**Hand-over after the visit: folding camera quadcopter**

The customer is a consumer brand that sells through electronics chains and has its goods made under contract. Its buyers are hobby flyers who want holiday footage from something that goes in a shoulder bag. The brand wants a folding camera quadcopter with satellite positioning and a laser obstacle unit that plugs in on top.

- **Volume and cost:** 50,000 a year. It has to leave the factory for 45 US dollars or less, packed. They will drop features before they raise that.
- **Folded size:** 195 x 175 x 115 mm at most with the obstacle unit on, propellers left out of the measure. It folds and opens by hand, without tools, and must not fold in flight.
- **Mass:** 330 g at most, ready to fly.
- **Flight:** the carton will say 7.4 V, 39 W in hover and 16 minutes (0.27 h). Full thrust at least 1.5 times the weight, for a light breeze.
- **Battery:** the owner swaps it in the field and charges it outside the aircraft with the micro-USB lead that the brand already packs.
- **Camera:** live 1080p video to a phone, with the view moved in flight from straight ahead to straight down. It must stay off a flat floor in every position.
- **Obstacle unit:** sees 15 m, covers the full circle within 2 seconds, and comes off without tools.
- **Knocks:** a bad landing puts 25 N on one foot, from below or from the side. A nose-down landing puts 80 N on the camera from below.
- **Weather:** dry, 0 to 40 °C.
- **Spares:** the owner replaces propellers and feet with a small screwdriver. The brand's service desk does the rest.

There is no payload besides the camera.

**Design reasoning**

**Getting four rotors into a bag**

Hover power sets the size of the rotors, so I start there. I budget 260 g, which is 0.64 N a rotor. With a disc 149 mm across, the ideal power is √(0.64³ / (2 × 1.2 × 0.0174)) = 2.5 W. I expect about 8 mN m at 6,750 rpm, or 5.7 W at each shaft. That leaves room for motor and driver losses inside 39 W.

Opened, the rotor axes stand 199 mm apart fore and aft and 206 mm across, so 50 mm stays free between discs. A rigid frame of that size misses the bag before any propeller is counted.

The obvious fold is the whole arm, hinged at the body. The hinges would sit about 100 mm apart along each side, while the arms would be some 83 and 91 mm long. Folded toward each other they overlap, so they need two levels and a taller aircraft. I fold only the outer part. Each fixed arm ends in an elbow, the elbows are 147 mm apart, and the outer arm is 46 mm from pin to motor. Folded, the motors of one side are 56 mm apart, so 26.6 mm pods pass on one level.

One-piece propellers of 149 mm would foul each other if they lay along the body, on axes 56 mm apart, and would reach 74 mm out from the motors if they lay across it. Each blade therefore hangs on its own shoulder screw, 5.4 mm from the shaft. It can be pushed aside for packing, the spin flings it out, and it gives way when it strikes something. The blades are moulded in PA6 for toughness.

**An elbow that stays open**

The pin is vertical, so thrust does not try to fold the arm. Motor reaction does, with about 15 mN m at full throttle and 18 on a full pack. A screw or a sliding lock would hold, but the owner would have to work four of them. I use a sprung plunger in the arm and a notched acetal cam round the post. The notches lie 4° beyond the stops, so the plunger rests on a flank and keeps pressing the arm home. Without friction that gives 11 N × tan 34° × 5.7 mm = 42 mN m, over twice the motor's highest torque. With friction I expect it to let go at about 0.12 N m, still easy by hand.

The knuckle turns on a 6 mm post between two cheeks, which take the bending. It has 0.2 mm of end play, so an open arm rocks slightly until thrust takes it up. I accept that in place of shimming.

**Motors and pack**

Brushed motors with gears are cheap but wear, and the gears cost efficiency. Four 1503 outrunners drive the rotors directly. Top speed is about 9,200 rpm, and (9,200 / 6,750)² gives 1.86 times the hover thrust.

Two 1,600 mAh cells in series hold 7.4 × 1.6 = 11.8 Wh. Using 90% of that at 39 W gives 0.27 h. Hover draws 5.3 A and full throttle about 16 A. The cells are good for 24 A, and the six-blade connector for 25 A. The pack slides into the belly from the rear on guide ribs that centre it before the contacts meet. Its USB socket is in the pack itself, so it charges outside.

The cells' tabs, the protection board and the contacts are all at the pack's nose, well ahead of the compass under the rear deck. I still expect about 3 µT of disturbance in hover. In a horizontal field of about 20 µT that turns the heading by up to 9°, so the main board must correct for it by the current drawn; satellite positioning is to be tested with that.

**Looking down and looking round**

A three-axis gimbal would take too much of 45 dollars. The camera gets tilt only, from a 2 g servo inside the housing whose output is keyed to the left camera arm. Even with all of its roughly 14 g at the nose, 16 mm out, the camera needs 2.2 mN m. The servo is rated at 20. The housing has two dark windows; only the upper one has a camera behind it.

The camera arms end in lugs, clamped between the belly panel and the lower shell. At 80 N, each arm carries 40 N on a 17.5 mm lever. The lug's section modulus is 26.5 mm³, which gives 26 MPa in ABS that yields at about 40. The panel screw's hole leaves 19 mm³ for 0.49 N m: 26 MPa again, and about double at its edge.

For obstacles, a ring of fixed laser modules multiplies the dearest sensor and still leaves gaps. One 20 m module on a turning head covers the circle, and at 240°/s a turn takes 1.5 s. A slip ring would cost more than leads through a hollow neck, but leads need an end stop. A fixed stop tooth and a lug, each 24° wide, would end the travel at 156° each way and leave a blind sector. So the tooth sits on a loose ring that moves another 26°, and the head reaches 182° each way.

The unit plugs into the deck with eight pins and two sprung catches. A tongue in a sleeve takes side loads off the pins.

**Two shells and what lies between them**

At 50,000 a year and this price the structure is injection moulded. Powder printing needs no tools but pays machine time on every shell. The body is two ABS shells, with the fixed arms split along their length, so each elbow is made by closing the shells. Walls are about 1.2 mm, 1.45 mm in the upper shell, and drafted.

The ten body screws lie up to 197 mm apart. If the shells shrink 0.3% differently, that is 0.6 mm, so the clearance holes are 2.3 mm for 1.7 mm screws. Only the two bosses at the waist locate the upper shell lengthwise; the front and rear sockets are slotted.

Legs and windows are polycarbonate. The leg is a translucent cone, lit from above by its own lamp board. One leg fits all four corners; the outer arms, covers and blades come in two hands.

Three motor wires and two lamp wires run along each fixed arm, through a grip, over the knuckle in a bow that pays out as the arm opens, and on to the pod. They are soldered to the main board. Plugs for these twenty wires would cost money and room, but a new arm now means soldering at the service desk.

Assembly works upward from the lower shell: aerials, satellite module and cams, then the main board on silicone dampers, the battery plug, and the finished arms dropped on their posts. The upper shell closes over them and is screwed from below. Then come the video board, camera, belly panels, blades, obstacle unit and pack.

**Against the brief**

- **Folded size:** met, 176 x 153 x 102 mm without propellers.
- **Mass:** met on the 260 g budget. A piece-by-piece estimate comes to 296 g, also inside 330 g; to be weighed.
- **39 W and 16 minutes at 7.4 V:** missed at the estimated mass, and to be tested. Power rises with mass to the power 1.5, so 296 g would leave about 13 minutes. The aircraft must lose 36 g, and where has to be worked out; failing that, may the carton say 47 W and 13 minutes?
- **Thrust:** 1.86 times the weight at 260 g and 1.6 at 296 g by calculation, at 7.4 V; to be tested. A low pack gives less, so 1.5 isn't sure at 296 g and has to be worked out at the lowest voltage. Full throttle is for about a minute, because motors and drivers heat up and one can fail in the air. After 40 s above 25 W a motor, the main board must hold each to that, its lasting rating, for two minutes; hover takes about 10 W a motor at 296 g. Whether they stay cool enough is to be tested.
- **Folding by hand, holding in flight:** the holding torque is met by calculation; the feel is to be tested.
- **Camera:** 1080p is met on the camera module's rating, and 90° of tilt by the layout; the live link to a phone is to be tested. The lowest corner swings at 20.5 mm about an axis 29.3 mm up, so 8.8 mm stays free. Without roll or yaw stabilising, the picture banks with the aircraft.
- **Obstacle unit:** range and sweep are met on the module's and motor's ratings. It comes off by hand at an estimated 30 N, to be tested.
- **Battery swap and micro-USB:** met by the layout: a sprung latch frees the pack by hand, and its socket is micro-USB B.
- **25 N on a foot:** the leg's root sees 25 × 45 / 224 = 5 MPa. The elbow is the weak spot: 25 N at 46 mm is 1.15 N m. From below, that bends the joint across the pin. From the side it is far above the detent's 0.12 N m, so the arm can fold. It may give way if nothing breaks, but the blades must not go on turning. The main board must cut all four motors once a driven rotor has stood still, or the aircraft has leaned past 70°, for half a second. A mere knock is over sooner, and so doesn't drop it from the air. From below, or from the side along the arm (25 N × 51 mm = 1.3 N m), the arm can't fold away: the stress in its post and cheeks isn't shown and has to be worked out. To be tested, blades included.
- **80 N on the camera:** the arms' plain section holds by calculation if the blow is in line with the tilt axis, but the lug can yield at its screw hole and must be made wider there. On the housing's lower front edge, 12 mm ahead, it puts about 1 N m on a servo that gives 0.03 N m at its peak, so the gears can strip: missed there. A slip clutch that lets go below 0.03 N m must join the servo to the camera arm; where it fits, and how the tilt then finds its zero, have to be worked out. To be tested, with the clamped joint.
- **0 to 40 °C, dry:** to be tested. The belly is vented and the motors are unsealed.
- **Spares:** met, with one screw a blade and three a leg. The leg's lamp board is wired to the arm, so it is glued to two posts and two T-shaped ribs in the arm, which bear on it, and stays there when the leg comes off. They give the glue 22 mm²; four bare posts would give it less than half of that. Glued to the leg, it would have to be prised off first; with no glue, it would slide about on its wires.
- **45 dollars:** not costed. Parts, moulds, labour and packing must be priced before release, and the brand asked what to drop if they come to more. Tilt-only camera, single ranging module, soldered leads and shared mouldings serve it.

The model below has neither the lighter build, the camera's clutch nor the wider lug yet, and doesn't show the main board's power limit, cut-off and compass correction; all must be settled before its release.

design.py (build123d, millimetres) builds the pieces and their assembly, and ends with product, the parts list, where each made piece names the folder of its shop programs. Part 1 of 3:

FILE: design.py
"""Folding GPS camera quadcopter with a plug-in laser obstacle head. x forward, y to its left, z up."""

import functools
import math

from build123d import *


# ---- Mouldings and screws
WALL = 1.2
RIB = 1.0
PLAY = 0.1
COVE, ROOT = 0.6, 0.5  # the radii where two walls meet, and at the root of a tall rib
SHUT_OFF = 3  # the lean of faces along which a mould's halves shut on each other
BIG_SCREW, SMALL_SCREW = 1.7, 1.4  # tapping screws
PILOT = {BIG_SCREW: 1.35, SMALL_SCREW: 1.1}
CLEAR = {BIG_SCREW: 1.9, SMALL_SCREW: 1.6}
WELL = {BIG_SCREW: 3.5, SMALL_SCREW: 3.0}
BOSS = {BIG_SCREW: 3.8, SMALL_SCREW: 3.2}

# ---- Body
SEAM, NOSE_SEAM, LIP_SEAM = 49, 54, 55.5
BAY_ROOF = 47
FLOOR = BAY_ROOF + WALL
TUMBLEHOME, DECK_WALL = 7, 1.45
# x, half width at the seam, seam, shoulder, crown, underside, rake of the section
HULL = [
    (-77.6, 6, SEAM, 59, 59.5, 46.4, 0.17),
    (-76.3, 13, SEAM, 62.5, 62.3, 46.4, 0.17),
    (-74, 20, SEAM, 65.5, 63.2, 46.4, 0.17),
    (-70.5, 25, SEAM, 67.2, 63.9, 46.4, 0.17),
    (-65, 28.3, SEAM, 68, 64.6, 46.4, 0.15),
    (-52, 28, SEAM, 68, 66, 46.4, 0.08),
    (-30, 26, SEAM, 67.7, 67.3, 46.4, 0),
    (4, 26.3, SEAM, 67.6, 67.7, 46.4, 0),
    (13.5, 28, SEAM, 67.5, 67.7, 46.4, 0),
    (20, 32.4, SEAM, 67.3, 67.6, 46.4, 0),
    (26, 35.5, SEAM, 67.1, 67.4, 46.4, 0),
    (36, 36, SEAM, 66.8, 66.9, 46.5, 0),
    (50, 35.6, 50, 66.3, 65.8, 47.8, 0),
    (64, 34.8, NOSE_SEAM, 65.9, 64.5, 49.8, 0),
    (76, 33.4, NOSE_SEAM, 65.5, 63.2, 51.1, -0.03),
    (82, 30.4, NOSE_SEAM, 65, 62.3, 51.8, -0.06),
    (87.3, 24.4, 54.8, 63.2, 61, 53, -0.07),
    (90.4, 17.5, LIP_SEAM, 60, 59.8, 53.9, -0.01),
]
NOSE_STEP = [(63.3, -35.8), (120, -35.8), (120, 35.8), (63.3, 35.8), (48, 14), (48, -14)]
BODY_SCREWS = [(72.5, 28.4, 55), (27.2, 30, 52), (-41.6, 26.8, 52)]  # x, y, height at which the bosses meet
SHELL_CLEAR, SHELL_WELL = 2.3, 3.8  # the shells' ten screws lie up to 197 apart, and have 0.6 of room for unlike shrinkage
SOCKET_SLOTS = (0.2, 0, 0.2)  # the waist's bosses locate the upper shell; the other sockets are so much longer at each end
DOME_AT, DOME_HEADING, DOME_RISE, DOME_D = (83.7, 27.7, 59.4), 45, 12, 8.4
BUTTON_X, BUTTON_D, BUTTON_TOP, BUTTON_GUIDE, BUTTON_FLANGE = 45.6, 10.8, 66, 63.4, 61.9
TRIM_HALF, TRIM_TOP, TRIM_PEG = 16.6, 57.9, (86, 11)
NOSE_GROOVE, GROOVE_ANGLE, GROOVE = (83, 25), 130, (0.4, 0.2)  # a seam line across each corner of the nose's underside; its width and depth
NOSE_VENTS = [(x, y) for x in (70, 76, 82) for y in (14.5, 19)]

# ---- Belly and battery bay
BELLY_SEAM, BELLY, PAD, PAD_FLOOR = 32, 27, 24.7, 26.2
BELLY_FRONT, BELLY_TAIL, BELLY_HALF = 59.5, -73.7, 23
BELLY_PLAN = [(BELLY_FRONT, -BELLY_HALF, 1.8), (BELLY_FRONT, BELLY_HALF, 1.8), (-66, BELLY_HALF, 9), (BELLY_TAIL, 18), (BELLY_TAIL, -18), (-66, -BELLY_HALF, 9)]
PAD_ENDS, PAD_RAMP = (-49.5, 51), 4
GRILLE_ENDS, GRILLE_HALF, GRILLE_DEPTH = (-47.6, 49.6), 14.9, 0.4
PANEL_JOINT = 21
BAY_HALF, BAY_FRONT, BAY_MOUTH = 16.6, 12, -67.2
LATCH_X, LATCH_R, LATCH_HALF, CATCH_X = -68.4, 11.4, 3.5, -51
PANEL_SCREW_FRONT, PANEL_SCREW_REAR, REAR_SEAT = (56, 18.8), (-61.4, 19.3), 29.8
FRONT_HOOKS, REAR_HOOKS = (27.6,), (17.5, -23.8)  # x of the panels' pairs of hooks
HOOK_HALF, HOOK_Y, HOOK_T, HOOK_BARB, HOOK_Z = 2.5, 21.65, 1.1, 0.6, 40.5
LENS_X, LENS_D = (40.5, -9.8), 10
LAMP_X, LAMP_Y = 16.6, 8.4
TWIN_X, TWIN_SIZE, TWIN_PANE = -37, (8.2, 17), (11.2, 21, 0.5)
VENT_FIRST, VENT_PITCH, VENT_SIZE = 44.7, (5.25, 3.75), (2.8, 1.4)
# the columns, counted from the middle, that are open in each row of vents
VENT_ROWS = [(2, 3)] * 3 + [(0, 1, 2, 3)] * 2 + [(0,)] * 2 + [(0, 1, 2, 3)] * 2 + [(2, 3)] * 3 + [(0, 1, 2, 3)] * 2 + [(3,)] * 3 + [(0, 1, 2)]
GILL_Y = 19
GILLS = [45.6 - 5.15 * k for k in range(5)] + [13.8 - 8.35 * k for k in range(8) if k != 2]

# ---- Arms
ELBOW_X = 73.5
ELBOW_Y, SWEEP = {1: 65.8, -1: 65}, {1: 35.5, -1: 34}  # fore and aft; the fixed arm's angle from the y axis
UNFOLD = 133
FORK_R, FORK_FLARE, FORK_LENGTH, FORK_BLEND = 9.8, 3.2, 66, 2
FORK_BOTTOM, FORK_TOP = 44.3, 60.2
CHEEK_LOW, CHEEK_HIGH = 47.1, 55
KNUCKLE_LOW, KNUCKLE_HIGH, KNUCKLE_R = CHEEK_LOW + 0.2, CHEEK_HIGH - PLAY, 9.6
POST_D, POST_SEAT, POST_JOINT = 6, 52.6, 53.8  # on the lower shell: its screw's seat, and where the upper shell's pilot stands in it
POST_BORE, POST_PILOT = 3.8, 3.2
CAM_R, CAM_BORE, CAM_LOW, CAM_TOP, CAM_SEAT_R = 5.2, POST_D + PLAY, KNUCKLE_LOW, 51.3, 4.4
STOP_X = 4.9
ARM_LENGTH = 46
ARM_OUTER, ARM_INNER = ((-STOP_X, 10.3), (38, 8.5)), ((0.6, -KNUCKLE_R), (38, -7.3))
COVER_SCREW, COVER_START, COVER_TOP, KEEL = (11.6, 6.3), 9, KNUCKLE_LOW + 1.1, 45.9
NOSE_R, DETENT_LIFT, DETENT_Z = 1.2, 0.7, 50.6  # with friction the detent lets go at about 0.12 N m
NOTCH_FLANK, NOTCH_BEYOND = 30, 4  # each notch lies beyond its stop, so that the plunger stays on the flank and presses the arm home
PLUNGER_ENDS, PLUNGER_HALF, PLUNGER_SPIGOT, PLUNGER_TRAVEL = (12.1, 15.1), 2.7, 1.6, (-0.3, 1)  # its flange; with the stem it is guided over 9.5 mm
SPRING_WIRE, SPRING_D, SPRING_COILS, SPRING_FREE, SPRING_FITTED = 0.6, 4.2, 10, 15, 11  # 11 N at a stop and 13 N between
SPRING_SEAT, GUIDE_START, GUIDE_HALF = PLUNGER_ENDS[1] + SPRING_FITTED, 5.6, 3.9
WIRE_SLOT_ANGLE, WIRE_SLOT_R, GRIP_AT, GRIP_SLOT = -75, 6.5, (32, 0.5), 1.05
POD_R, POD_BOTTOM, POD_TOP, POD_BORE, POD_SEAT, POD_BLEND = 13.3, 45, 60.3, 10.1, 54.4, 3
LEG_TOP, LEG_FLANGE_R, LEG_ROOT_R, LEG_TIP_R = 46.4, 12, 9, 4.8
LEG_SCREW_R, LEG_SCREW_ANGLES = 10.5, (0, 125, -90)
LEG_LAMP_D, LEG_LAMP_T = 17, 0.8

# ---- Rotors
BELL_D, BELL_WALL, BELL_BOTTOM, BELL_TOP, BLADE_SEAT = 19.4, 0.6, 58.4, 65.9, 66.3
MOTOR_SCREW_R, MOTOR_SCREW_ANGLES = 5, (0, 120, 240)  # the motor's base: 3 x M1.6 on a circle of 10
PIVOT_R = 5.4
PIVOT_RELIEF = 0.5  # the tapped seats are counterbored for the run-out of the screws' thread
HUB_D, HUB_HEIGHT, HUB_BORE = 7.2, 5, 3
PIVOT_D, PIVOT_HEAD_D, PIVOT_HEAD, PIVOT_SHANK, PIVOT_THREAD = 2.8, 5, 1.3, 3.9, 2.5
BLADE_EDGE = 0.65
BLADE_SWING = (-131.6, 128.1)  # from straight out, until it meets the other blade
# radius, leading and trailing edge across, their heights, thickness, camber
BLADE = [
    (2, 2.3, -2.3, 3.3, 2.5, 2.6, 0.1),
    (6, 3.9, -3.2, 4.3, 1.7, 2.1, 0.2),
    (12, 7.2, -6.8, 5.3, 0.9, 1.6, 0.6),
    (20, 8.6, -9.8, 5.6, 0.5, 1.4, 0.9),
    (32, 8.5, -10.6, 5, 0.5, 1.3, 0.9),
    (44, 7.8, -9.7, 4.1, 0.7, 1.2, 0.8),
    (54, 6.8, -8, 3.3, 0.9, 1.1, 0.6),
    (63, 5.6, -5.5, 2.7, 1.2, 1, 0.4),
    (67, 4.6, -3.9, 2.4, 1.4, 0.9, 0.3),
    (69, 2, -3.1, 2.1, 1.5, 0.9, 0.1),
]
# corner: fore or aft, left or right, heading of the first blade pivot, headings of the two blades
CORNERS = {
    "front right": (1, -1, 7, (55, -65)),
    "rear left": (-1, 1, 95, (86, 166)),
    "front left": (1, 1, -18, (17, 36)),
    "rear right": (-1, -1, 94, (192, -88)),
}

# ---- Camera; sizes from the tilt axis
TILT_X, TILT_Z = 77, 29.3
CAMERA_HALF, CAMERA_LOW, CAMERA_HIGH, CAMERA_BACK, CAMERA_FACE = 16.3, -16.8, 15.6, -11.4, 9
CAMERA_PLATES = [(1.6, 13, 8.8, 10.4), (-14.2, -4, 7.2, 8.2)]  # from, to, half width below and above
CAMERA_LENSES = [(7.4, 9), (-9.1, 9.2)]  # height, diameter
PLATE_GATES = [(7, 4.5), (0, -9.1)]  # across and height, on each faceplate's back
CAMERA_SCREW = (11, -9)
TRUNNION_D, TRUNNION_END = 6.4, 14.4
YOKE_IN, YOKE_OUT, YOKE_R, YOKE_LOW, YOKE_HIGH = 17.7, 22.7, 7.7, BELLY, 36.8
YOKE_WELL = 4.8
LUG_LOW, LUG_HIGH, LUG_IN, LUG_OUT, LUG_TAIL = 29.6, 35.4, 16.5, 21.5, 48
LUG_FLANGE = 1.7
FRONT_SEAT = LUG_LOW - WALL
SERVO = (-4.1, 4.1, -3.6, 12.4, -4.2, 11.8)  # the case of a 2 g servo
SERVO_SHAFT, SERVO_FLAT, SERVO_NECK = 3.6, 1.2, 7
EYE_SIZE = 8.6  # the camera module's square

# ---- Obstacle head; sizes from the pan axis
PAN_X, DECK_SEAT = 12, 66.8
BASE = [(DECK_SEAT, -19.5, 18, 13.3), (71, -17.6, 17, 12.4), (80.5, -11.5, 9.9, 9.6)]  # height, rear, front, half width
COLLAR_D, COLLAR_TOP = 9.4, 81.2
STOP_RING, STOP_REACH, STOP_TOOTH, STOP_SWING = 5.9, 7.9, 12, 26  # the pan's stop ring: its radius, its tooth's radius and half angle, its swing each way
CATCH_ENDS, CATCH_BARB, CATCH_EDGE, CATCH_BACK = (-6.3, 2.7), 0.6, 61.8, 35
TONGUE_HALF, TONGUE_END = 7, 60.8
HEAD_WAYS, HEAD_PITCH, STRIP_HALF, STRIP_LOW = 8, 2, 9, 62.3  # the head's plug and the deck's socket
BASE_SCREW, PLUG_X = (9.8, 5.5), 5
HEAD_LOW, HEAD_SEAM, HEAD_HIGH = 81.8, 90.4, 98.8
HEAD_BACK, HEAD_FRONT, HEAD_HALF, HEAD_R = -14.5, 15, 13, 4.6
HEAD_LUG = (-7, 3.5, 16, 3.3)  # from, to, reach, half height
HEAD_EYES = [(3.4, 90.6, 10.6), (-6.4, 88.2, 5.2)]  # y, z, diameter
HEAD_LAMP, HEAD_RING = (-1.5, -1), (-7.5, -6)
HEAD_SCREW = (-9.5, 7)
NECK_D, NECK_SEAT_D, NECK_FLAT, NECK_BORE = 7, 5.6, 2.4, 2.8
STAKE_D, STAKE_HIGH, STAKE_STOCK = 6.8, 0.8, 1.35  # the neck's end as heat-staked under the wheel, and its length before
MODULE, PINION_TEETH, WHEEL_TEETH, GEAR_LOW, GEAR_WIDTH = 0.5, 12, 20, 75, 2.4
PINION_X = -MODULE * (PINION_TEETH + WHEEL_TEETH) / 2
PAN_MOTOR = (-13.2, -4.4, -8, 8, DECK_SEAT + WALL, 74.6)

# ---- Boards and battery
BOARD_ENDS, BOARD_HALF, BOARD_Z, BOARD_T = (-24, 62), 21, 53, 1
BOARD_SCREWS = [(x, y) for x in (-20, 57) for y in (-17, 17)]
BOARD_RESTS = (38, 50)
DAMPER_D, DAMPER_WAIST, DAMPER_BORE, DAMPER_LIP = 6, 4.6, 3.4, 1
SPIGOT_TOP = BOARD_Z + BOARD_T + DAMPER_LIP - 0.25  # the screw seats here, and squeezes the damper's lips by an eighth
SWITCH_SIZE, SWITCH_CASE, SWITCH_TOP, SWITCH_STEM, SWITCH_STROKE = 4.5, BOARD_Z + BOARD_T + 3, BOARD_Z + BOARD_T + 5, 2.5, 0.25  # a PTS647, 5 high
GPS_X, GPS_PAD, GPS_PEG = -40, (16, 18, 6), (10.7, 10.5)
FLOW_Z, FLOW_POSTS, FLOW_PEG = 29, 11.4, 1.1
LAMP_PEG = 4.6
VIDEO_Z, VIDEO_SCREWS, AERIAL_SOCKETS = 40, [(40, -11.5), (53, 11.5)], (-1, 10)
PACK_LOW, PACK_SEAM, PACK_HIGH, PACK_HALF, PACK_TAIL = 28.4, 39, 46.7, 16.3, -78.5
PACK_WALL, PACK_STEP, PACK_RIDGE, PACK_MELT, PACK_PLAY = 1.1, 0.5, 0.25, 0.12, 0.15
GUARD_Z, GUARD_T = 30.4, 0.8
CELL, CELL_X, CELL_Z = (73, 29, 6.5), -35.8, GUARD_Z + GUARD_T  # 1.4 stays free under the lid: 0.2 for tape, and 9% for swelling
CELL_PAD, TAB_Y = (24, 6, 0.8), 6
CONTACT_Z, CONTACT_PITCH, PLUS_SIDE = 41.5, 2.5, -1  # the three blades on the right carry plus
PLUG_ENDS, PLUG_HALF, PLUG_LOW, PLUG_SCREW = (12.4, 15.6), 7.6, 39.5, (14, 10.2)
INLET_X, INLET_PITCH, HEAD_LEAD_X = 27, 3, 33.5  # on the main board: the holes for the battery plug's leads, and the socket for the head's
MOTOR_PADS, PAD_Y, PAD_PITCH = {1: 41, -1: -7}, 19.2, 2.6  # x of the middle phase's pad, fore and aft
SOCKETS = {"video": (30.5, -12), "flow": (23.5, -12.5), "lamps": (23.5, 12.5), "servo": (30.5, 12.5)}  # under the main board, over the roof's hatch
LEG_LAMP_PADS, BELLY_LAMP_PADS, AERIAL_PAD = (-5.5, 1.1), 1.5, (59, 6)


# ======== Plain solids that the pieces are built from
def tan(degrees):
    return math.tan(math.radians(degrees))


def polar(radius, degrees, centre=(0, 0)):
    return centre[0] + radius * math.cos(math.radians(degrees)), centre[1] + radius * math.sin(math.radians(degrees))


def both_sides(points):
    return [(x, side * y, *rest) for x, y, *rest in points for side in (-1, 1)]


def outline(corners, z=0, inset=0):
    """A closed wire through corners (x, y, radius) that run anticlockwise, moved in by inset."""
    points, runs = [Vector(c[0], c[1], z) for c in corners], []
    for k, corner in enumerate(corners):
        a, b = (points[k] - points[k - 1]).normalized(), (points[(k + 1) % len(points)] - points[k]).normalized()
        left_a, left_b = Vector(-a.Y, a.X), Vector(-b.Y, b.X)
        tip = points[k] + (left_a + left_b) * (inset / (1 + a.dot(b)))
        turn = math.atan2(a.cross(b).Z, a.dot(b))
        radius = max(corner[2] - math.copysign(1, turn) * inset, 0.2) if len(corner) > 2 and corner[2] else 0
        reach = radius * math.tan(abs(turn) / 2)
        runs.append((tip - a * reach, tip + (b - a).normalized() * (radius / math.cos(turn / 2) - radius), tip + b * reach))
    edges = []
    for k, (start, middle, end) in enumerate(runs):
        if (end - start).length > 1e-6:
            edges.append(Edge.make_three_point_arc(start, middle, end))
        edges.append(Edge.make_line(end, runs[(k + 1) % len(runs)][0]))
    return Wire(edges)


def rectangle(x0, x1, y0, y1, r=0):
    x0, x1, y0, y1 = *sorted((x0, x1)), *sorted((y0, y1))
    return [(x0, y0, r), (x1, y0, r), (x1, y1, r), (x0, y1, r)]


def prism(corners, z0, z1, draft=1, inset=0):
    """The outline at z0, narrowing by the draft toward z1."""
    if not draft:
        return Solid.extrude(Face(outline(corners, z0, inset)), (0, 0, z1 - z0))
    return Solid.make_loft([outline(corners, z0, inset), outline(corners, z1, inset + abs(z1 - z0) * tan(draft))], ruled=True)


def slab(x0, x1, y0, y1, z0, z1, r=0, draft=0):
    return prism(rectangle(x0, x1, y0, y1, r), z0, z1, draft)


def post(x, y, z0, z1, d, draft=0):
    """A round post of diameter d at z0, narrowing by the draft toward z1."""
    plane, height = Plane((x, y, z0), x_dir=(1, 0, 0), z_dir=(0, 0, z1 - z0)), abs(z1 - z0)
    return Solid.make_cone(d / 2, d / 2 - height * tan(draft), height, plane) if draft else Solid.make_cylinder(d / 2, height, plane)


def oval(x, y, z0, z1, d, stretch, draft=0):
    """A post that is longer along x by stretch at each end."""
    r = d / 2
    return slab(x - r - stretch, x + r + stretch, y - r, y + r, z0, z1, r - PLAY, draft) if stretch else post(x, y, z0, z1, d, draft)


def turned(profile, x=0, y=0):
    """A solid of revolution about z from corners (radius, z, corner radius)."""
    return Pos(x, y) * Solid.revolve(Face(Plane.XZ * outline(profile)), 360, Axis.Z)


def sector(r0, r1, half, z0, z1):
    """A piece of a ring that reaches half degrees to each side of +x."""
    return Rot(0, 0, -half) * Solid.revolve(Face(Plane.XZ * outline(rectangle(r0, r1, z0, z1))), 2 * half, Axis.Z)


def rounded(solid, radius, end=-1, axis=Axis.Z):
    """The solid with the edges of its last or first face along the axis rounded."""
    return solid.fillet(radius, solid.faces().sort_by(axis)[end].edges())


def rooted(rib, z):
    """The rib with a radius round its root on a wall at height z, and a skin of that wall."""
    box, reach = rib.bounding_box(), ROOT + PLAY
    skin = slab(box.min.X - reach, box.max.X + reach, box.min.Y - reach, box.max.Y + reach, z, z + math.copysign(0.2, z - box.center().Z))
    joined = skin.fuse(rib).solid()
    wall = joined.faces().filter_by(Plane.XY).filter_by_position(Axis.Z, z - 0.01, z + 0.01)[0]
    return joined.fillet(ROOT, [edge for wire in wall.inner_wires() for edge in wire.edges()])


def eased(rows, count):
    """Rows at even steps on curves that pass through the given ones and never overshoot them."""
    steps = [math.hypot(b[0] - a[0], 1.5 * (b[1] - a[1])) for a, b in zip(rows, rows[1:])]
    rates = [[(v - u) / h for u, v in zip(a, b)] for a, b, h in zip(rows, rows[1:], steps)]
    slopes = [rates[0], *([2 * p * q / (p + q) if p * q > 0 else 0 for p, q in zip(a, b)] for a, b in zip(rates, rates[1:])), rates[-1]]
    out = []
    for i in range(count):
        s, k = i * sum(steps) / (count - 1), 0
        while k < len(steps) - 1 and s > steps[k]:
            s, k = s - steps[k], k + 1
        t, h = s / steps[k], steps[k]
        out.append([(1 + 2 * t) * (1 - t) ** 2 * a + t * (1 - t) ** 2 * h * p + t * t * (3 - 2 * t) * b + t * t * (t - 1) * h * q for a, b, p, q in zip(rows[k], rows[k + 1], slopes[k], slopes[k + 1])])
    return out


def arch(half):
    """A closed section: a smooth curve drawn toward the points of one side and their mirror image, and its chord."""
    poles = half + [(x, -y, z) for x, y, z in half[-2::-1]]
    spans = len(poles) - 3
    curve = Edge.make_bspline(poles, [0] * 3 + [k / spans for k in range(spans + 1)] + [1] * 3, 3)
    return Wire([curve, Edge.make_line(poles[-1], poles[0])])


def screw_well(x, y, mouth, seat, size, through):
    """The well for a screw's head from mouth to seat, and its clearance hole on to through."""
    return [post(x, y, seat, mouth, WELL[size], -0.7), post(x, y, seat - math.copysign(0.1, through - seat), through, CLEAR[size])]


def pilot(x, y, mouth, bottom, size):
    return post(x, y, mouth + math.copysign(0.05, mouth - bottom), bottom, PILOT[size], 0.5)


# ======== Where things stand
def fixed_arm_place(fore, left):
    """At the elbow, with x toward the body."""
    return Pos(fore * ELBOW_X, left * ELBOW_Y[fore]) * Rot(0, 0, math.degrees(math.atan2(-left, -fore * tan(SWEEP[fore]))))


def outer_arm_place(fore, left):
    """At the elbow, with x toward the folded motor."""
    return fixed_arm_place(fore, left) * Rot(0, 0, -fore * left * (180 - UNFOLD))


def at_elbows(solid):
    """A feature of the front right fixed arm, at all four."""
    other = solid.mirror(Plane.XZ)
    return [fixed_arm_place(fore, left) * (solid if fore * left < 0 else other) for fore, left, *_ in CORNERS.values()]


def dome_place(left):
    x, y, z = DOME_AT
    return Pos(x, left * y, z) * Rot(0, 0, left * DOME_HEADING) * Rot(0, 90 - DOME_RISE, 0)


# ======== Body
@functools.cache
def hull(side, wall=0.0):
    """The body's skin above (1) or below (-1) the seam, running on past it; with a wall, the room inside."""
    rows, sections = eased(HULL, 44), []
    for k, (x, half, seam, shoulder, crown, under, rake) in enumerate(rows):
        before, after = rows[max(k - 1, 0)], rows[min(k + 1, len(rows) - 1)]
        way = Vector(after[0] - before[0], after[1] - before[1]).normalized()
        sink = wall * min(math.hypot(1, (after[4] - before[4]) / (after[0] - before[0])), 1.3)
        x, half = x + wall * way.Y * 1.05, half - wall * way.X
        if side > 0:
            shoulder, crown, foot = shoulder - sink, crown - sink, 45 - wall
            r = min(4.5 - wall, 0.3 * half, 0.55 * (shoulder - seam))
            flank = [(half - tan(TUMBLEHOME) * (z - seam), z) for z in (foot, (foot + shoulder - r) / 2, shoulder - r, shoulder)]
            top = flank[-1][0] - r
            points = flank + [(top, shoulder), (0.78 * top, 0.75 * shoulder + 0.25 * crown), (0.42 * top, crown), (0, crown)]
        else:
            under, rake = under + wall, 0
            r = min(2.6 - wall / 2, 0.3 * half)
            points = [(half + tan(3) * (z - seam), z) for z in (58 + wall, seam + 1.5, (seam + under) / 2 + 0.4)]
            points += [(half - 0.3 * r, under), (half - r, under), (0.7 * (half - r), under), (0.35 * (half - r), under), (0, under)]
        sections.append(arch([(x + rake * (z - seam), y, z) for y, z in points]))
    return Solid.make_loft(sections)


def fork_outline(radius, z):
    a, b = (Vector(*polar(radius, side * (90 + FORK_FLARE)), z) for side in (1, -1))
    c, d = (Vector(FORK_LENGTH, side * (a.Y + (FORK_LENGTH - a.X) * tan(FORK_FLARE)), z) for side in (1, -1))
    return Wire([Edge.make_three_point_arc(a, (-radius, 0, z), b), Edge.make_line(b, d), Edge.make_line(d, c), Edge.make_line(c, a)])


@functools.cache
def fixed_arm(side, wall=0.0):
    """Half of a fixed arm, running on past the seam; with a wall, the room inside."""
    start, end = (45.5 - wall, FORK_TOP - wall) if side > 0 else (55.5 + wall, FORK_BOTTOM + wall)
    arm = Solid.make_loft([fork_outline(FORK_R - wall - side * (z - SEAM) * tan(2), z) for z in (start, end)], ruled=True)
    edges = arm.faces().sort_by(Axis.Z)[-1 if side > 0 else 0].edges().sort_by(Axis.X)[:-1]
    return arm.fillet((3 if side > 0 else 2) - wall, edges)


def fork_window(start, cheek):
    """The opening for the outer arm, which widens from a cheek toward the seam; its edge at STOP_X is the stop when open."""
    corners = [(STOP_X + PLAY, -12), (STOP_X + PLAY, -7.6), (7.9, -6.5), (25.3, 14.6), (-13, 14.6), (-13, -12)]
    return prism(corners, cheek, start, -SHUT_OFF, PLAY * (1.8 if cheek > SEAM else 0.8))


@functools.cache
def under_seam():
    """All that lies below the seam between the two shells."""
    lip = along_y(prism([(84, NOSE_SEAM), (119, NOSE_SEAM), (119, LIP_SEAM), (87.5, LIP_SEAM)], -34, 34, 0)) & slab(80, 125, -33, 33, SEAM, LIP_SEAM + 1, draft=SHUT_OFF)
    return slab(-130, 130, -120, 120, 0, SEAM).fuse(prism(NOSE_STEP, SEAM, NOSE_SEAM, SHUT_OFF), lip)


def base_outline(rear, front, half):
    return [(rear, -half, 4), (front, -half, half - 0.1), (front, half, half - 0.1), (rear, half, 4)]


def dome_seat(left):
    return dome_place(left) * turned([(0, -1), (DOME_D / 2 - 1.15, -1), (DOME_D / 2 + 1.25, 1), (0, 1)])


def trim_notch():
    return slab(87.5, 93, -TRIM_HALF - 0.25, TRIM_HALF + 0.25, LIP_SEAM - 1, TRIM_TOP + 0.4, draft=SHUT_OFF)


def head_tongue(play=0.0, end=TONGUE_END):
    """It stands in a sleeve in the deck, so that a push from the side neither levers the head out nor bends its pins"""
    rear = BASE[0][1]
    return slab(rear + PLAY - play, rear + PLAY + WALL + play, -TONGUE_HALF - play, TONGUE_HALF + play, DECK_SEAT + PLAY, end, draft=0.6)


def socket_pocket(grow=0.0):
    """The deck's pocket for the head's socket, which stands on a ledge at each end"""
    return Pos(PAN_X + PLUG_X, 0) * slab(-1.25 - grow, 1.25 + grow, -STRIP_HALF - 0.05 - grow, STRIP_HALF + 0.05 + grow, STRIP_LOW - grow, DECK_SEAT + PLAY, draft=-0.6)


def make_upper_shell():
    seat = base_outline(*BASE[0][1:])
    with BuildPart() as room:
        add(hull(1, DECK_WALL))
        add(at_elbows(fixed_arm(1, DECK_WALL)))
        add([post(x, y, z, 69, BOSS[BIG_SCREW], -0.7) for x, y, z in both_sides(BODY_SCREWS)], mode=Mode.SUBTRACT)
        add(Pos(PAN_X, 0) * prism(seat, DECK_SEAT - WALL, 69, -1, -2.6), mode=Mode.SUBTRACT)
        add([socket_pocket(1.1), Pos(PAN_X, 0) * head_tongue(DECK_WALL)], mode=Mode.SUBTRACT)
        add(post(BUTTON_X, 0, BUTTON_GUIDE, 69, BUTTON_D + 2.4), mode=Mode.SUBTRACT)
        add([dome_place(left) * slab(-9, 2.8, -3, 3, -2.3, 1, 2, -40) for left in (-1, 1)], mode=Mode.SUBTRACT)
    with BuildPart() as shell:
        add(hull(1))
        add(at_elbows(fixed_arm(1)))
        fillet([edge for edge in shell.edges(Select.NEW) if edge.center().Z > SEAM], FORK_BLEND)
        add(room.part, mode=Mode.SUBTRACT)
        add(under_seam(), mode=Mode.SUBTRACT)
        add([*at_elbows(fork_window(SEAM - 1, CHEEK_HIGH)), trim_notch()], mode=Mode.SUBTRACT)
        # Elbow bosses: a collar that keeps the knuckle down, and a pilot that enters the lower shell's post
        r = POST_PILOT / 2
        add(at_elbows(turned([(0, POST_JOINT), (r - 0.3, POST_JOINT), (r, POST_JOINT + 0.3), (r, CHEEK_HIGH), (3.5, CHEEK_HIGH), (3.6, FORK_TOP - 1), (0, FORK_TOP - 1)])))
        add(at_elbows(pilot(0, 0, POST_JOINT, POST_SEAT + 6.5, BIG_SCREW)), mode=Mode.SUBTRACT)
        add([pilot(x, y, z, z + 6.2, BIG_SCREW) for x, y, z in both_sides(BODY_SCREWS)], mode=Mode.SUBTRACT)
        # Seat, catch slots, sleeve and socket pocket of the obstacle head
        add(Pos(PAN_X, 0) * prism(seat, DECK_SEAT, 69, -1, -0.15), mode=Mode.SUBTRACT)
        half = BASE[0][3]
        add([Pos(PAN_X, 0) * slab(CATCH_ENDS[0] - 0.2, CATCH_ENDS[1] + 0.2, side * (half - 2), side * (half + 0.05), 64, 67.5) for side in (-1, 1)], mode=Mode.SUBTRACT)
        add([Pos(PAN_X, 0) * slab(*CATCH_ENDS, side * (half + 0.05), side * (half + 1.6), DECK_SEAT - WALL / 2, CATCH_EDGE, draft=0.6) for side in (-1, 1)])
        add([Pos(PAN_X, 0) * head_tongue(0.08, TONGUE_END - 1), socket_pocket(), Pos(PAN_X + PLUG_X, 0) * slab(-1.25, 1.25, 1.3 - STRIP_HALF, STRIP_HALF - 1.3, 60, STRIP_LOW)], mode=Mode.SUBTRACT)
        add(post(BUTTON_X, 0, BUTTON_GUIDE - 1, 69, BUTTON_D + 0.4), mode=Mode.SUBTRACT)
        add([dome_seat(left) for left in (-1, 1)], mode=Mode.SUBTRACT)
    return shell.part


def tub(z0, z1, inset=0.0, draft=2):
    """The belly box between two heights."""
    return prism(BELLY_PLAN, z0, z1, -draft, inset - (z0 - BELLY_SEAM) * tan(draft))


def bay_section(z, half):
    """Corners (y, z) of a way along the bay, from the roof down to z."""
    foot = half + (BAY_ROOF - z) * tan(0.6)
    return [(-foot, z), (foot, z), (half, BAY_ROOF, COVE), (-half, BAY_ROOF, COVE)]


def bay_mouth():
    return along_x(prism(bay_section(BELLY_SEAM - 1, BAY_HALF), -90, BAY_MOUTH, 0))


def guide_wall(side):
    """One of the two walls between which the battery slides"""
    inner, outer, low, top = BAY_HALF, BAY_HALF + 1.25, BELLY_SEAM + 0.4, BAY_ROOF + 0.1
    lean = (BAY_ROOF - low) * tan(0.6)
    section = [(inner + lean, low), (outer - lean, low), (outer, BAY_ROOF, COVE), (outer + 1, BAY_ROOF), (outer + 1, top), (inner - 1, top), (inner - 1, BAY_ROOF), (inner, BAY_ROOF, COVE)]
    wall = along_x(prism(section, -80, BAY_FRONT + 2, 0)) & slab(-81, BAY_FRONT + 1.5, 0, BELLY_HALF, top, low - 1, draft=0.6)
    return wall if side > 0 else wall.mirror(Plane.XZ)


def cable_notch():
    return slab(BELLY_FRONT - 3, BELLY_FRONT + 3, -9, 9, BELLY_SEAM - 1, 40, draft=2)


def yoke_notches(start=BELLY_FRONT - 1.8):
    return [slab(start, BELLY_FRONT + 2, side * (LUG_IN - PLAY), side * (LUG_OUT + PLAY), LUG_LOW, LUG_HIGH) for side in (-1, 1)]


def hook_pockets():
    """Wedges, open through the roof; the panels' hooks catch on their floors"""
    top, back = FLOOR + 0.2, HOOK_Y + HOOK_BARB + PLAY
    lean, draft = ((top - HOOK_Z) * tan(angle) for angle in (SHUT_OFF + 1, 0.6))
    rows = [(HOOK_Z, HOOK_HALF + 0.3, HOOK_Y - HOOK_T + lean, back), (top, HOOK_HALF + 0.3 + lean, HOOK_Y - HOOK_T, back + draft)]
    return [Solid.make_loft([outline(rectangle(x - half, x + half, side * y0, side * y1), z) for z, half, y0, y1 in rows], ruled=True) for x in FRONT_HOOKS + REAR_HOOKS for side in (-1, 1)]


def pack_guides():
    """Ramped ribs on the bay's walls and roof: they centre the battery before its contacts meet, and keep it from rattling"""
    y, z, ribs = PACK_HALF + PACK_PLAY / 2, PACK_HIGH + PACK_PLAY, []
    for x in (-58, 2):
        wall = prism([(x - 4, BAY_HALF + 0.3), (x, y), (x + 7, y), (x + 7, BAY_HALF + 0.7), (x - 4, BAY_HALF + 0.7)], BAY_ROOF + 0.1, 35, 0.6)
        roof = along_y(prism([(x - 4, BAY_ROOF + 0.2), (x, z), (x + 7, z), (x + 7, BAY_ROOF + 0.2)], 11, 12.2, 0))
        ribs += [wall, roof, wall.mirror(Plane.XZ), roof.mirror(Plane.XZ)]
    return ribs


def plug_seat(side):
    """A cheek, a back and a screw boss for the battery plug: the shell takes the mating force"""
    (x0, x1), (x, y), ear = PLUG_ENDS, PLUG_SCREW, PLUG_LOW + WALL
    corner = prism([(x0, PLUG_HALF), (x1, PLUG_HALF), (x1, PLUG_HALF - 1.4), (x1 + 1.4, PLUG_HALF - 1.4), (x1 + 1.4, PLUG_HALF + 1.4), (x0, PLUG_HALF + 1.4)], BAY_ROOF + 0.1, ear, 0.6)
    seat = corner.fuse(post(x, y, ear, BAY_ROOF + 0.1, BOSS[SMALL_SCREW], -0.6))
    return seat if side > 0 else seat.mirror(Plane.XZ)


# The first is the hatch to the main board's sockets, behind the video board and open from below until the panels go on.
ROOF_WINDOWS = [rectangle(19.5, 35, -16.5, 16.5, 2), *(rectangle(-62, -50, side * 2.5, side * 9.5, 3) for side in (-1, 1))]


def cam_key(play):
    """The lug that keeps a detent cam from turning, opposite the middle of its two notches."""
    return Rot(0, 0, -UNFOLD / 2) * slab(2.6, CAM_R + 1, -1 - play, 1 + play, CAM_LOW - 0.5, CAM_LOW + 1.5 + play)


def make_detent_cam():
    """Keyed on its seat and shut in by the knuckle. The plunger drops into one notch when the arm is folded and into the other when it is open"""
    cos = lambda degrees: math.cos(math.radians(degrees))
    apex = ((CAM_R - DETENT_LIFT + NOSE_R) * cos(NOTCH_FLANK + NOTCH_BEYOND) - NOSE_R) / cos(NOTCH_FLANK)
    vee = [(apex, 0, 1), (apex + 2, -2 / tan(NOTCH_FLANK)), (apex + 2, 2 / tan(NOTCH_FLANK))]
    notch = [prism(vee, CAM_LOW - 0.8, CAM_TOP + 1, -0.6, 0.035), prism(vee, CAM_TOP - 0.6, CAM_TOP + 0.1, -35, 0.05)]
    with BuildPart() as cam:
        add(turned([(CAM_BORE / 2, CAM_LOW), (CAM_R + 0.04, CAM_LOW), (CAM_R, CAM_TOP - 0.4), (CAM_R - 0.4, CAM_TOP), (CAM_BORE / 2, CAM_TOP)]))
        add([Rot(0, 0, angle) * cut for angle in (180 - UNFOLD - NOTCH_BEYOND, 180 + NOTCH_BEYOND) for cut in notch], mode=Mode.SUBTRACT)
        add(cam_key(0.03), mode=Mode.SUBTRACT)
    return cam.part


def lead_grip(side):
    """One of two jaws in a fixed arm that pinch its leads, so that folding can't pull on the solder"""
    x, y = GRIP_AT
    return slab(x - 0.65, x + 0.65, y + side * (GRIP_SLOT / 2 - 0.03), y + side * 2.4, FORK_BOTTOM + WALL - 0.2, SEAM + 1.2, draft=0.6)


# From, to and height of the radii where the belly's sides meet the waist and the fixed arms
BELLY_COVES = [(-45, 43, HULL[0][5] + PLAY), (31, 55, FORK_BOTTOM), (-57, -33.5, FORK_BOTTOM)]


def make_lower_shell():
    groove = Pos(*NOSE_GROOVE) * Rot(0, 0, GROOVE_ANGLE) * slab(-9, 7.5, -GROOVE[0] / 2, GROOVE[0] / 2, 49, 55) - Pos(0, 0, GROOVE[1]) * hull(-1)
    floor = FORK_BOTTOM + WALL
    with BuildPart() as room:
        add(hull(-1, WALL))
        add(at_elbows(fixed_arm(-1, WALL)))
        add([tub(40, FLOOR), slab(-90, -70, -BAY_HALF - WALL, BAY_HALF + WALL, 40, FLOOR)], mode=Mode.SUBTRACT)
        add(rooted(tub(floor - 0.1, FLOOR), floor), mode=Mode.SUBTRACT)
        add(tub(FLOOR, 57, WALL + 0.9) & slab(30, 70, -30, 30, 40, 60))
        fillet(room.edges().filter_by(Axis.Y).filter_by_position(Axis.Z, FLOOR - 0.01, FLOOR + 0.01).sort_by(Axis.X)[-1], COVE)
    with BuildPart() as bay:
        add(rounded(tub(BELLY_SEAM - 1, BAY_ROOF, WALL, -0.6), COVE))
        add([guide_wall(side) for side in (-1, 1)], mode=Mode.SUBTRACT)
        add([slab(BAY_FRONT + 0.2, BAY_FRONT + 1.45, side * 13.2, side * (BAY_HALF + 1), BAY_ROOF + 0.1, 38, draft=0.6) for side in (-1, 1)], mode=Mode.SUBTRACT)  # battery stops
        add([*pack_guides(), plug_seat(-1), plug_seat(1)], mode=Mode.SUBTRACT)
        for x, y in both_sides([PANEL_SCREW_FRONT, PANEL_SCREW_REAR]):
            foot = LUG_HIGH if x > 0 else BELLY_SEAM
            add([post(x, y, foot, BAY_ROOF + 1, BOSS[SMALL_SCREW], -0.6), slab(x - 0.65, x + 0.65, y, math.copysign(25, y), BAY_ROOF + 1, foot + 0.4, draft=0.6)], mode=Mode.SUBTRACT)
        for side in (-1, 1):  # a camera arm's tail bears on this rib, and its tooth keeps the arm from swinging out
            rib = slab(LUG_TAIL + 0.2, LUG_TAIL + 1.7, side * (LUG_IN - 1.4), side * 25, BAY_ROOF + 1, BELLY_SEAM, draft=0.6)
            add(rib - slab(LUG_TAIL, BELLY_FRONT, side * (LUG_IN - 0.05), side * 26, LUG_HIGH, LUG_LOW), mode=Mode.SUBTRACT)
        add([post(x, y, VIDEO_Z + BOARD_T, BAY_ROOF + 1, BOSS[SMALL_SCREW], -1) for x, y in VIDEO_SCREWS], mode=Mode.SUBTRACT)
        add(bay_mouth())
    with BuildPart() as elbow:
        root, r, bore, top = CAM_BORE / 2 - 0.04, POST_D / 2 - 0.06, POST_BORE / 2, CHEEK_HIGH - PLAY
        foot = [(0, 45), (CAM_SEAT_R + 1, 45), (CAM_SEAT_R + 1, floor), (CAM_SEAT_R + 0.04, floor, COVE)]
        add(turned([*foot, (CAM_SEAT_R, CAM_LOW), (root, CAM_LOW), (r, top - 0.4), (r - 0.3, top), (bore + 0.2, top), (bore, top - 0.3), (bore, POST_JOINT), (0, POST_JOINT)]))  # the post, with the detent cam's seat
        add(cam_key(0) & post(0, 0, 45, 50, 2 * CAM_SEAT_R - 0.1))
        add(turned([(6.6, floor), (6.6, 45.2), (9, 45.2), (9, KNUCKLE_LOW - PLAY), (7.4, KNUCKLE_LOW - PLAY), (7.4, floor, COVE)]))  # thrust ring
    with BuildPart() as shell:
        add(hull(-1))
        add(at_elbows(fixed_arm(-1)))
        fillet([edge for edge in shell.edges(Select.NEW) if edge.center().Z < NOSE_SEAM], FORK_BLEND)
        add([groove, groove.mirror(Plane.XZ)], mode=Mode.SUBTRACT)
        add(tub(BELLY_SEAM, 53))
        add([rooted(tub(z - 1, z + 0.1), z) & slab(x0, x1, -30, 30, z + 0.2, z - 1, draft=20) for x0, x1, z in BELLY_COVES])
        add(under_seam(), mode=Mode.INTERSECT)
        add(room.part, mode=Mode.SUBTRACT)
        add([bay.part, cable_notch(), *yoke_notches(), *hook_pockets(), *at_elbows(fork_window(SEAM + 1, CHEEK_LOW))], mode=Mode.SUBTRACT)
        add(at_elbows(elbow.part))
        add([jaw for side in (-1, 1) for jaw in at_elbows(lead_grip(side))])
        sockets = both_sides([(*screw, foot, slot) for screw, foot, slot in zip(BODY_SCREWS, (51.7, 47, 45), SOCKET_SLOTS)])
        add([oval(x, y, foot, z + 0.8, 6, slot, 1) for x, y, z, foot, slot in sockets])
        add([post(x, y, BOARD_Z - DAMPER_LIP, FLOOR - 0.5, DAMPER_D - 0.8, -1) for x, y in BOARD_SCREWS])
        add([post(x, y, BOARD_Z - DAMPER_LIP, SPIGOT_TOP, DAMPER_BORE, 0.5) for x, y in BOARD_SCREWS])
        add([post(x, 0, BOARD_Z - 0.2, FLOOR - 0.5, 2.4, -1) for x in BOARD_RESTS])  # the board meets them only when its switch is pressed
        add([post(x, y, 53.4, LIP_SEAM + 1.6, 1.6, 1) for x, y in both_sides([TRIM_PEG])])
        add([post(GPS_X + x, y, FLOOR + GPS_PAD[2] + 3.6, FLOOR - 0.5, 1.9, -0.6) for x, y in both_sides([GPS_PEG])])  # they set the compass's heading
        holes = at_elbows(post(0, 0, POST_SEAT, 42, SHELL_WELL, -1.2)) + at_elbows(post(0, 0, POST_SEAT - 1, POST_JOINT + 0.5, SHELL_CLEAR))
        for x, y, z, _, slot in sockets:
            holes += [post(x, y, z - WALL, 42, SHELL_WELL, -0.6), post(x, y, z - 2, z + 0.5, SHELL_CLEAR), oval(x, y, z, z + 1, BOSS[BIG_SCREW] + 0.2, slot)]
        holes += [pilot(x, y, SPIGOT_TOP, FLOOR - 0.2, BIG_SCREW) for x, y in BOARD_SCREWS]
        holes += [pilot(x, y, mouth, seat + 10.6, SMALL_SCREW) for screw, mouth, seat in ((PANEL_SCREW_FRONT, LUG_HIGH, FRONT_SEAT), (PANEL_SCREW_REAR, BELLY_SEAM, REAR_SEAT)) for x, y in both_sides([screw])]
        holes += [pilot(x, y, PLUG_LOW + WALL, PLUG_LOW + 5, SMALL_SCREW) for x, y in both_sides([PLUG_SCREW])]
        holes += [pilot(x, y, VIDEO_Z + BOARD_T, VIDEO_Z + 5.5, SMALL_SCREW) for x, y in VIDEO_SCREWS]
        holes += [prism(window, BAY_ROOF - 0.2, FLOOR + 0.2, 0) for window in ROOF_WINDOWS]
        holes += [slab(x - 2, x + 2, y - 1, y + 1, 49, 54.5, 0.5) for x, y in both_sides(NOSE_VENTS)]
        add(holes, mode=Mode.SUBTRACT)
    return shell.part


def make_nose_trim():
    front = HULL[-1][0]
    with BuildPart() as trim:
        with BuildSketch(Plane.XZ):
            Polygon((84, LIP_SEAM), (front, LIP_SEAM), (front, LIP_SEAM + 1.1), (front - 0.3, LIP_SEAM + 1.3), (front - 0.4, TRIM_TOP), (front - 1.5, TRIM_TOP), (front - 1.6, LIP_SEAM + 1.1), (84, LIP_SEAM + 1.1), align=None)
        extrude(amount=TRIM_HALF + 1, both=True)
        add(slab(80, 95, -TRIM_HALF, TRIM_HALF, LIP_SEAM, TRIM_TOP + 1, draft=2), mode=Mode.INTERSECT)
        with Locations(*[(x, y, LIP_SEAM) for x, y in both_sides([TRIM_PEG])]):
            Cylinder(0.85, 4, mode=Mode.SUBTRACT)
    return trim.part

def make_nose_dome():
    with BuildPart() as dome:
        with BuildSketch(Plane.XZ):
            with BuildLine():
                Polyline((0, 1.7), (0, -1), (DOME_D / 2 - 1.2, -1), (DOME_D / 2, 0), (DOME_D / 2, 0.5))
                TangentArc((0, 1.7), (DOME_D / 2, 0.5), tangent=(1, 0))
            make_face()
        revolve(axis=Axis.Z)
    return dome.part


def make_power_button():
    """A cap on the switch's stem. Its flange keeps it in the shell, and stands 0.4 clear so that the switch is never held down."""
    r, bore, under, mouth = BUTTON_D / 2, SWITCH_STEM / 2 - 0.045, BUTTON_TOP - WALL, SWITCH_TOP - 1.4
    with BuildPart() as button:
        add(turned([(0, under), (0.75, under), (0.85, SWITCH_TOP), (bore, SWITCH_TOP), (bore, mouth), (2.1, mouth), (2.2, under), (r - 1.1, under), (r - 1, BUTTON_FLANGE), (r + 1, BUTTON_FLANGE),
                    (r + 1, BUTTON_FLANGE + 1.1), (r, BUTTON_FLANGE + 1.1), (r - 0.05, BUTTON_TOP, 0.5), (0, BUTTON_TOP)]))
        add(slab(-3, 3, -0.5, 0.5, mouth, mouth + 5, draft=1), mode=Mode.SUBTRACT)  # the slit lets the socket spring over the stem
        add([Rot(0, 0, 180) * sector(2.5, 3.1, 145, BUTTON_TOP - 0.2, BUTTON_TOP + 1), slab(0.2, 3.6, -0.3, 0.3, BUTTON_TOP - 0.2, BUTTON_TOP + 1)], mode=Mode.SUBTRACT)
    return button.part


# ======== Belly
def belly_section(x, bottom, wall):
    top, half = BELLY_SEAM + 1 + wall, BELLY_HALF + 0.05 - wall
    bottom = min(bottom + wall, BELLY + wall) if not wall or bottom > PAD else bottom + wall * (PAD_FLOOR - PAD) / WALL
    edge = BELLY + wall
    right = [(half, top), (half - 0.15, edge + 3), (half - 1.3, edge + 1.1), (15.5 - wall / 3, bottom)]
    (a, b, c, d), (e, f, g, h) = ([Vector(x, side * y, z) for y, z in right] for side in (1, -1))
    pulls = [(p + Vector(0, -side * 0.05, -1), q + Vector(0, -side * 1.4, (bottom - q.Z) * 0.75), s + Vector(0, side * 2.4, 0)) for side, p, q, s in ((1, b, c, d), (-1, f, g, h))]
    return Wire([Edge.make_line(a, b), Edge.make_bezier(b, pulls[0][0], c), Edge.make_bezier(c, *pulls[0][1:], d), Edge.make_line(d, h),
                 Edge.make_bezier(h, *pulls[1][:0:-1], g), Edge.make_bezier(g, pulls[1][0], f), Edge.make_line(f, e), Edge.make_line(e, a)])


@functools.cache
def belly(wall=0.0):
    """Both belly panels as one tray; with a wall, the room inside."""
    rear, front = PAD_ENDS
    rows = [(BELLY_TAIL - 2, BELLY), (rear - PAD_RAMP + wall / 3, BELLY), (rear + wall / 3, PAD), (front - wall / 3, PAD), (front + PAD_RAMP - wall / 3, BELLY), (BELLY_FRONT + 2, BELLY)]
    tray = Solid.make_loft([belly_section(x, z, wall) for x, z in rows], ruled=True)
    plan = [(x, y + math.copysign(0.3, y) * (abs(y) == BELLY_HALF), *r) for x, y, *r in BELLY_PLAN]
    return (tray & prism(plan, BELLY_SEAM + wall, 20, 1.5, wall)).solid()


def grille(x0, x1):
    """The sunken field of a panel, less its ribs and the rings round lenses, lamps and window."""
    with BuildPart() as field:
        with BuildSketch(Plane.XY.offset(PAD - 1)):
            with Locations((sum(GRILLE_ENDS) / 2, 0)):
                RectangleRounded(GRILLE_ENDS[1] - GRILLE_ENDS[0], 2 * GRILLE_HALF, 3.5)
            with GridLocations(0, VENT_PITCH[1], 1, 7):
                Rectangle(120, 0.9, mode=Mode.SUBTRACT)
            with Locations(*[(x, 0) for x in LENS_X]):
                Circle(LENS_D / 2 + 3.2)
                Rectangle(8.4, 16.2)
                Circle(LENS_D / 2 + 1.1, mode=Mode.SUBTRACT)
            with Locations(*both_sides([(LAMP_X, LAMP_Y)])):
                Circle(4.6)
                Circle(3.4, mode=Mode.SUBTRACT)
            with Locations((TWIN_X, 0)):
                SlotOverall(TWIN_SIZE[1] + 4, TWIN_SIZE[0] + 4, rotation=90)
                SlotOverall(TWIN_SIZE[1] + 1.8, TWIN_SIZE[0] + 1.8, rotation=90, mode=Mode.SUBTRACT)
            with Locations(((x0 + x1) / 2, 0)):
                Rectangle(x1 - x0 + 2, 40, mode=Mode.INTERSECT)
        extrude(amount=1 + GRILLE_DEPTH)
    return field.part


def panel_hook(x, side):
    """It springs into a pocket in the lower shell's wall"""
    inner, catch, tip = HOOK_Y - HOOK_T, HOOK_Z + 0.05, HOOK_Z + 2.2
    blade = slab(x - HOOK_HALF, x + HOOK_HALF, inner, HOOK_Y, BELLY_SEAM, catch, draft=0.6)
    barb = along_x(prism([(inner + PLAY, catch), (HOOK_Y + HOOK_BARB, catch), (HOOK_Y + HOOK_BARB, catch + 0.4), (inner + 0.75, tip), (inner + 0.15, tip)], x - HOOK_HALF + PLAY, x + HOOK_HALF - PLAY, 0))
    root = belly(WALL / 2) & slab(x - HOOK_HALF, x + HOOK_HALF, inner, BELLY_HALF, BELLY_SEAM, 26, draft=-0.6)
    hook = root.fuse(blade, barb)
    return hook if side > 0 else hook.mirror(Plane.XZ)


def belly_panel(x0, x1, screw, seat, top, hooks):
    """The stretch of the belly from x0 to x1, with its grille, vents, gills, lens seat, screw wells and hooks."""
    vents = [(VENT_FIRST - k * VENT_PITCH[0], (column + 0.5) * VENT_PITCH[1]) for k, row in enumerate(VENT_ROWS) for column in row]
    lens = next(x for x in LENS_X if x0 < x < x1)
    with BuildPart() as room:
        add(belly(WALL))
        add([post(x, y, top, 24, 5, -1) for x, y in both_sides([screw])], mode=Mode.SUBTRACT)
        add([slab(x - 1.6, x + 1.6, y, math.copysign(25, y), 24, top - 0.2, draft=1) for x, y in both_sides([screw])], mode=Mode.SUBTRACT)
    with BuildPart() as panel:
        add(belly())
        add(room.part, mode=Mode.SUBTRACT)
        add(slab(x0, x1, -30, 30, BELLY_SEAM, 20, draft=1), mode=Mode.INTERSECT)
        add(grille(x0, x1), mode=Mode.SUBTRACT)
        with BuildSketch(Plane.XY.offset(PAD - 1)):
            with Locations(*[v for v in both_sides(vents) if x0 < v[0] < x1]):
                SlotOverall(*VENT_SIZE)
            for side in (-1, 1):
                with Locations(*[(x, side * GILL_Y) for x in GILLS if x0 < x < x1]):
                    Ellipse(1.7, 1, rotation=-side * 50)
            with Locations((lens, 0)):
                Circle(LENS_D / 2 + PLAY / 2)
        extrude(amount=6, mode=Mode.SUBTRACT)
        add([hole for x, y in both_sides([screw]) for hole in screw_well(x, y, 24, seat, SMALL_SCREW, BELLY_SEAM + 1)], mode=Mode.SUBTRACT)
        add([panel_hook(x, side) for x in hooks for side in (-1, 1)])
    return panel.part


def make_front_panel():
    with BuildPart() as panel:
        add(belly_panel(PANEL_JOINT + PLAY, 70, PANEL_SCREW_FRONT, FRONT_SEAT, LUG_LOW, FRONT_HOOKS))
        add([belly(WALL / 2) & slab(LUG_TAIL + 0.4, LUG_TAIL + 1.5, side * LUG_IN, side * 25, 24, LUG_LOW, draft=0.6) for side in (-1, 1)])  # under the camera arms' tails
        add([*yoke_notches(LUG_TAIL - PLAY), slab(BELLY_FRONT - 3, BELLY_FRONT + 2, -9, 9, 30, BELLY_SEAM + 1)], mode=Mode.SUBTRACT)
        with Locations((LENS_X[0], 0, PAD_FLOOR - 0.2)):  # posts for the flow sensor
            with GridLocations(FLOW_POSTS, FLOW_POSTS, 2, 2):
                Cylinder(1, FLOW_Z - PAD_FLOOR + 0.2, align=(Align.CENTER, Align.CENTER, Align.MIN))
        add([post(LENS_X[0] + FLOW_POSTS / 2, side * FLOW_POSTS / 2, FLOW_Z, FLOW_Z + 1.4, FLOW_PEG, 3) for side in (-1, 1)])  # it fits on these pegs one way only
    return panel.part


def latch_notch(play=0.0):
    """The rear panel's opening for the battery's tail."""
    return slab(-90, BAY_MOUTH - play, play - BAY_HALF, BAY_HALF - play, 20, 40).fuse(post(LATCH_X, 0, 20, 40, 2 * (LATCH_R - play)))


def make_rear_panel():
    with BuildPart() as panel:
        add(belly_panel(-80, PANEL_JOINT - PLAY, PANEL_SCREW_REAR, REAR_SEAT, BELLY_SEAM, REAR_HOOKS))
        add(latch_notch(), mode=Mode.SUBTRACT)
        add(slab(CATCH_X - 2.6, CATCH_X, -5, 5, BELLY + WALL, BELLY))  # the battery's catch
        rail = [(-48, PAD_FLOOR - 0.2), (8, PAD_FLOOR - 0.2), (8, PACK_LOW), (-45, PACK_LOW), (-48, PACK_LOW - 0.6)]
        add([along_y(prism(rail, side * 14.4, side * 15.5, 0)) for side in (-1, 1)])  # battery rails
        add([slab(PANEL_JOINT - 2, PANEL_JOINT + 1.4, side * 12, side * 14.8, PAD_FLOOR, PAD_FLOOR + WALL) for side in (-1, 1)])  # tongues over the front panel
        add([post(x, y, PAD_FLOOR - 0.2, PAD_FLOOR + 1.4, 1.2) for x, y in both_sides([(LAMP_X, LAMP_PEG)])])  # pegs for the lamp board
        with BuildSketch(Plane.XY.offset(PAD - 1)):
            with Locations((TWIN_X, 0)):
                SlotOverall(TWIN_SIZE[1], TWIN_SIZE[0], rotation=90)
                Rectangle(12, 1, mode=Mode.SUBTRACT)
            with Locations(*both_sides([(LAMP_X, LAMP_Y)])):
                Circle(2.3)
        extrude(amount=2.8, mode=Mode.SUBTRACT)
    return panel.part


def make_belly_lens():
    r = LENS_D / 2
    with BuildPart() as lens:
        add(turned([(0, PAD - 0.2), (2.2, PAD - 0.2), (2.6, PAD + 0.2), (r - 1, PAD + 0.2), (r - 0.8, PAD), (r, PAD), (r, PAD_FLOOR), (r + 0.8, PAD_FLOOR), (r + 0.8, PAD_FLOOR + 1), (r - 1, PAD_FLOOR + 1), (r - 1.1, PAD_FLOOR), (0, PAD_FLOOR)]))
    return lens.part


def make_twin_window():
    with BuildPart() as window:
        with BuildSketch():
            RectangleRounded(*TWIN_PANE[:2], 3)
        extrude(amount=TWIN_PANE[2])
    return window.part


# ======== Outer arms; x from the elbow to the motor, y outward on the right-hand one
def beam_outline(inset, z):
    """The knuckle with its stop nose, and the beam to the pod."""
    (nose, nose_y), (end, outer_y) = ARM_OUTER
    r, inner_y = KNUCKLE_R - inset, ARM_INNER[1][1]
    root = Vector(*polar(r, -86.5), z)
    nose_x = nose + min(inset, 0.3) if inset < WALL / 2 else -1
    heel = Vector(nose_x, math.sqrt(r * r - nose_x**2), z)
    corners = [root, (end, inner_y + inset, z), (end, outer_y - inset, z), (nose_x, nose_y - inset - (nose_x - nose) * 0.04, z), heel]
    return Wire([Edge.make_three_point_arc(heel, (-r, 0, z), root), *(Edge.make_line(a, b) for a, b in zip(corners, corners[1:]))])


def beam(wall=0.0):
    low, high = KNUCKLE_LOW - 3 * bool(wall), KNUCKLE_HIGH - wall
    solid = Solid.make_loft([beam_outline(wall + (z - KNUCKLE_LOW) * tan(1), z) for z in (low, high)], ruled=True)
    return solid.fillet(COVE, solid.faces().sort_by(Axis.Z)[-1].edges().filter_by(lambda edge: edge.length > WALL)) if wall == WALL else solid


def plunger_guide():
    """A channel for the plunger's stem and a box for its flange and spring, both open below"""
    (x0, x1), (short, far) = PLUNGER_ENDS, PLUNGER_TRAVEL
    ceiling, low, stem = KNUCKLE_HIGH - WALL, COVER_TOP + PLAY, NOSE_R + PLAY
    with BuildPart() as guide:
        for plan in ((x0 + short - WALL, SPRING_SEAT + 1.3, -GUIDE_HALF, GUIDE_HALF), (GUIDE_START, x0 + short, -stem - WALL, stem + WALL), (GUIDE_START, GUIDE_START + WALL, 0, 11)):
            add(rooted(slab(*plan, low, KNUCKLE_HIGH, draft=-0.5), ceiling))
        add([slab(x0 + short, x1 + far, -PLUNGER_HALF - PLAY, PLUNGER_HALF + PLAY, ceiling, low - 1, draft=-0.5), slab(x1, SPRING_SEAT, -PLUNGER_HALF + 0.45, PLUNGER_HALF - 0.45, ceiling, low - 1, draft=-0.5),
             slab(CAM_R, GUIDE_START + 2, -stem, stem, CAM_TOP + PLAY, low - 1, draft=-0.5), slab(GUIDE_START + WALL, x0, -stem - PLAY, stem + PLAY, ceiling, low - 1, draft=-0.5)], mode=Mode.SUBTRACT)
        add(slab(x0 + short + 1.2, SPRING_SEAT + 0.5, -RIB / 2, RIB / 2, DETENT_Z + SPRING_D / 2 + 0.15, ceiling + 0.5))
    return guide.part
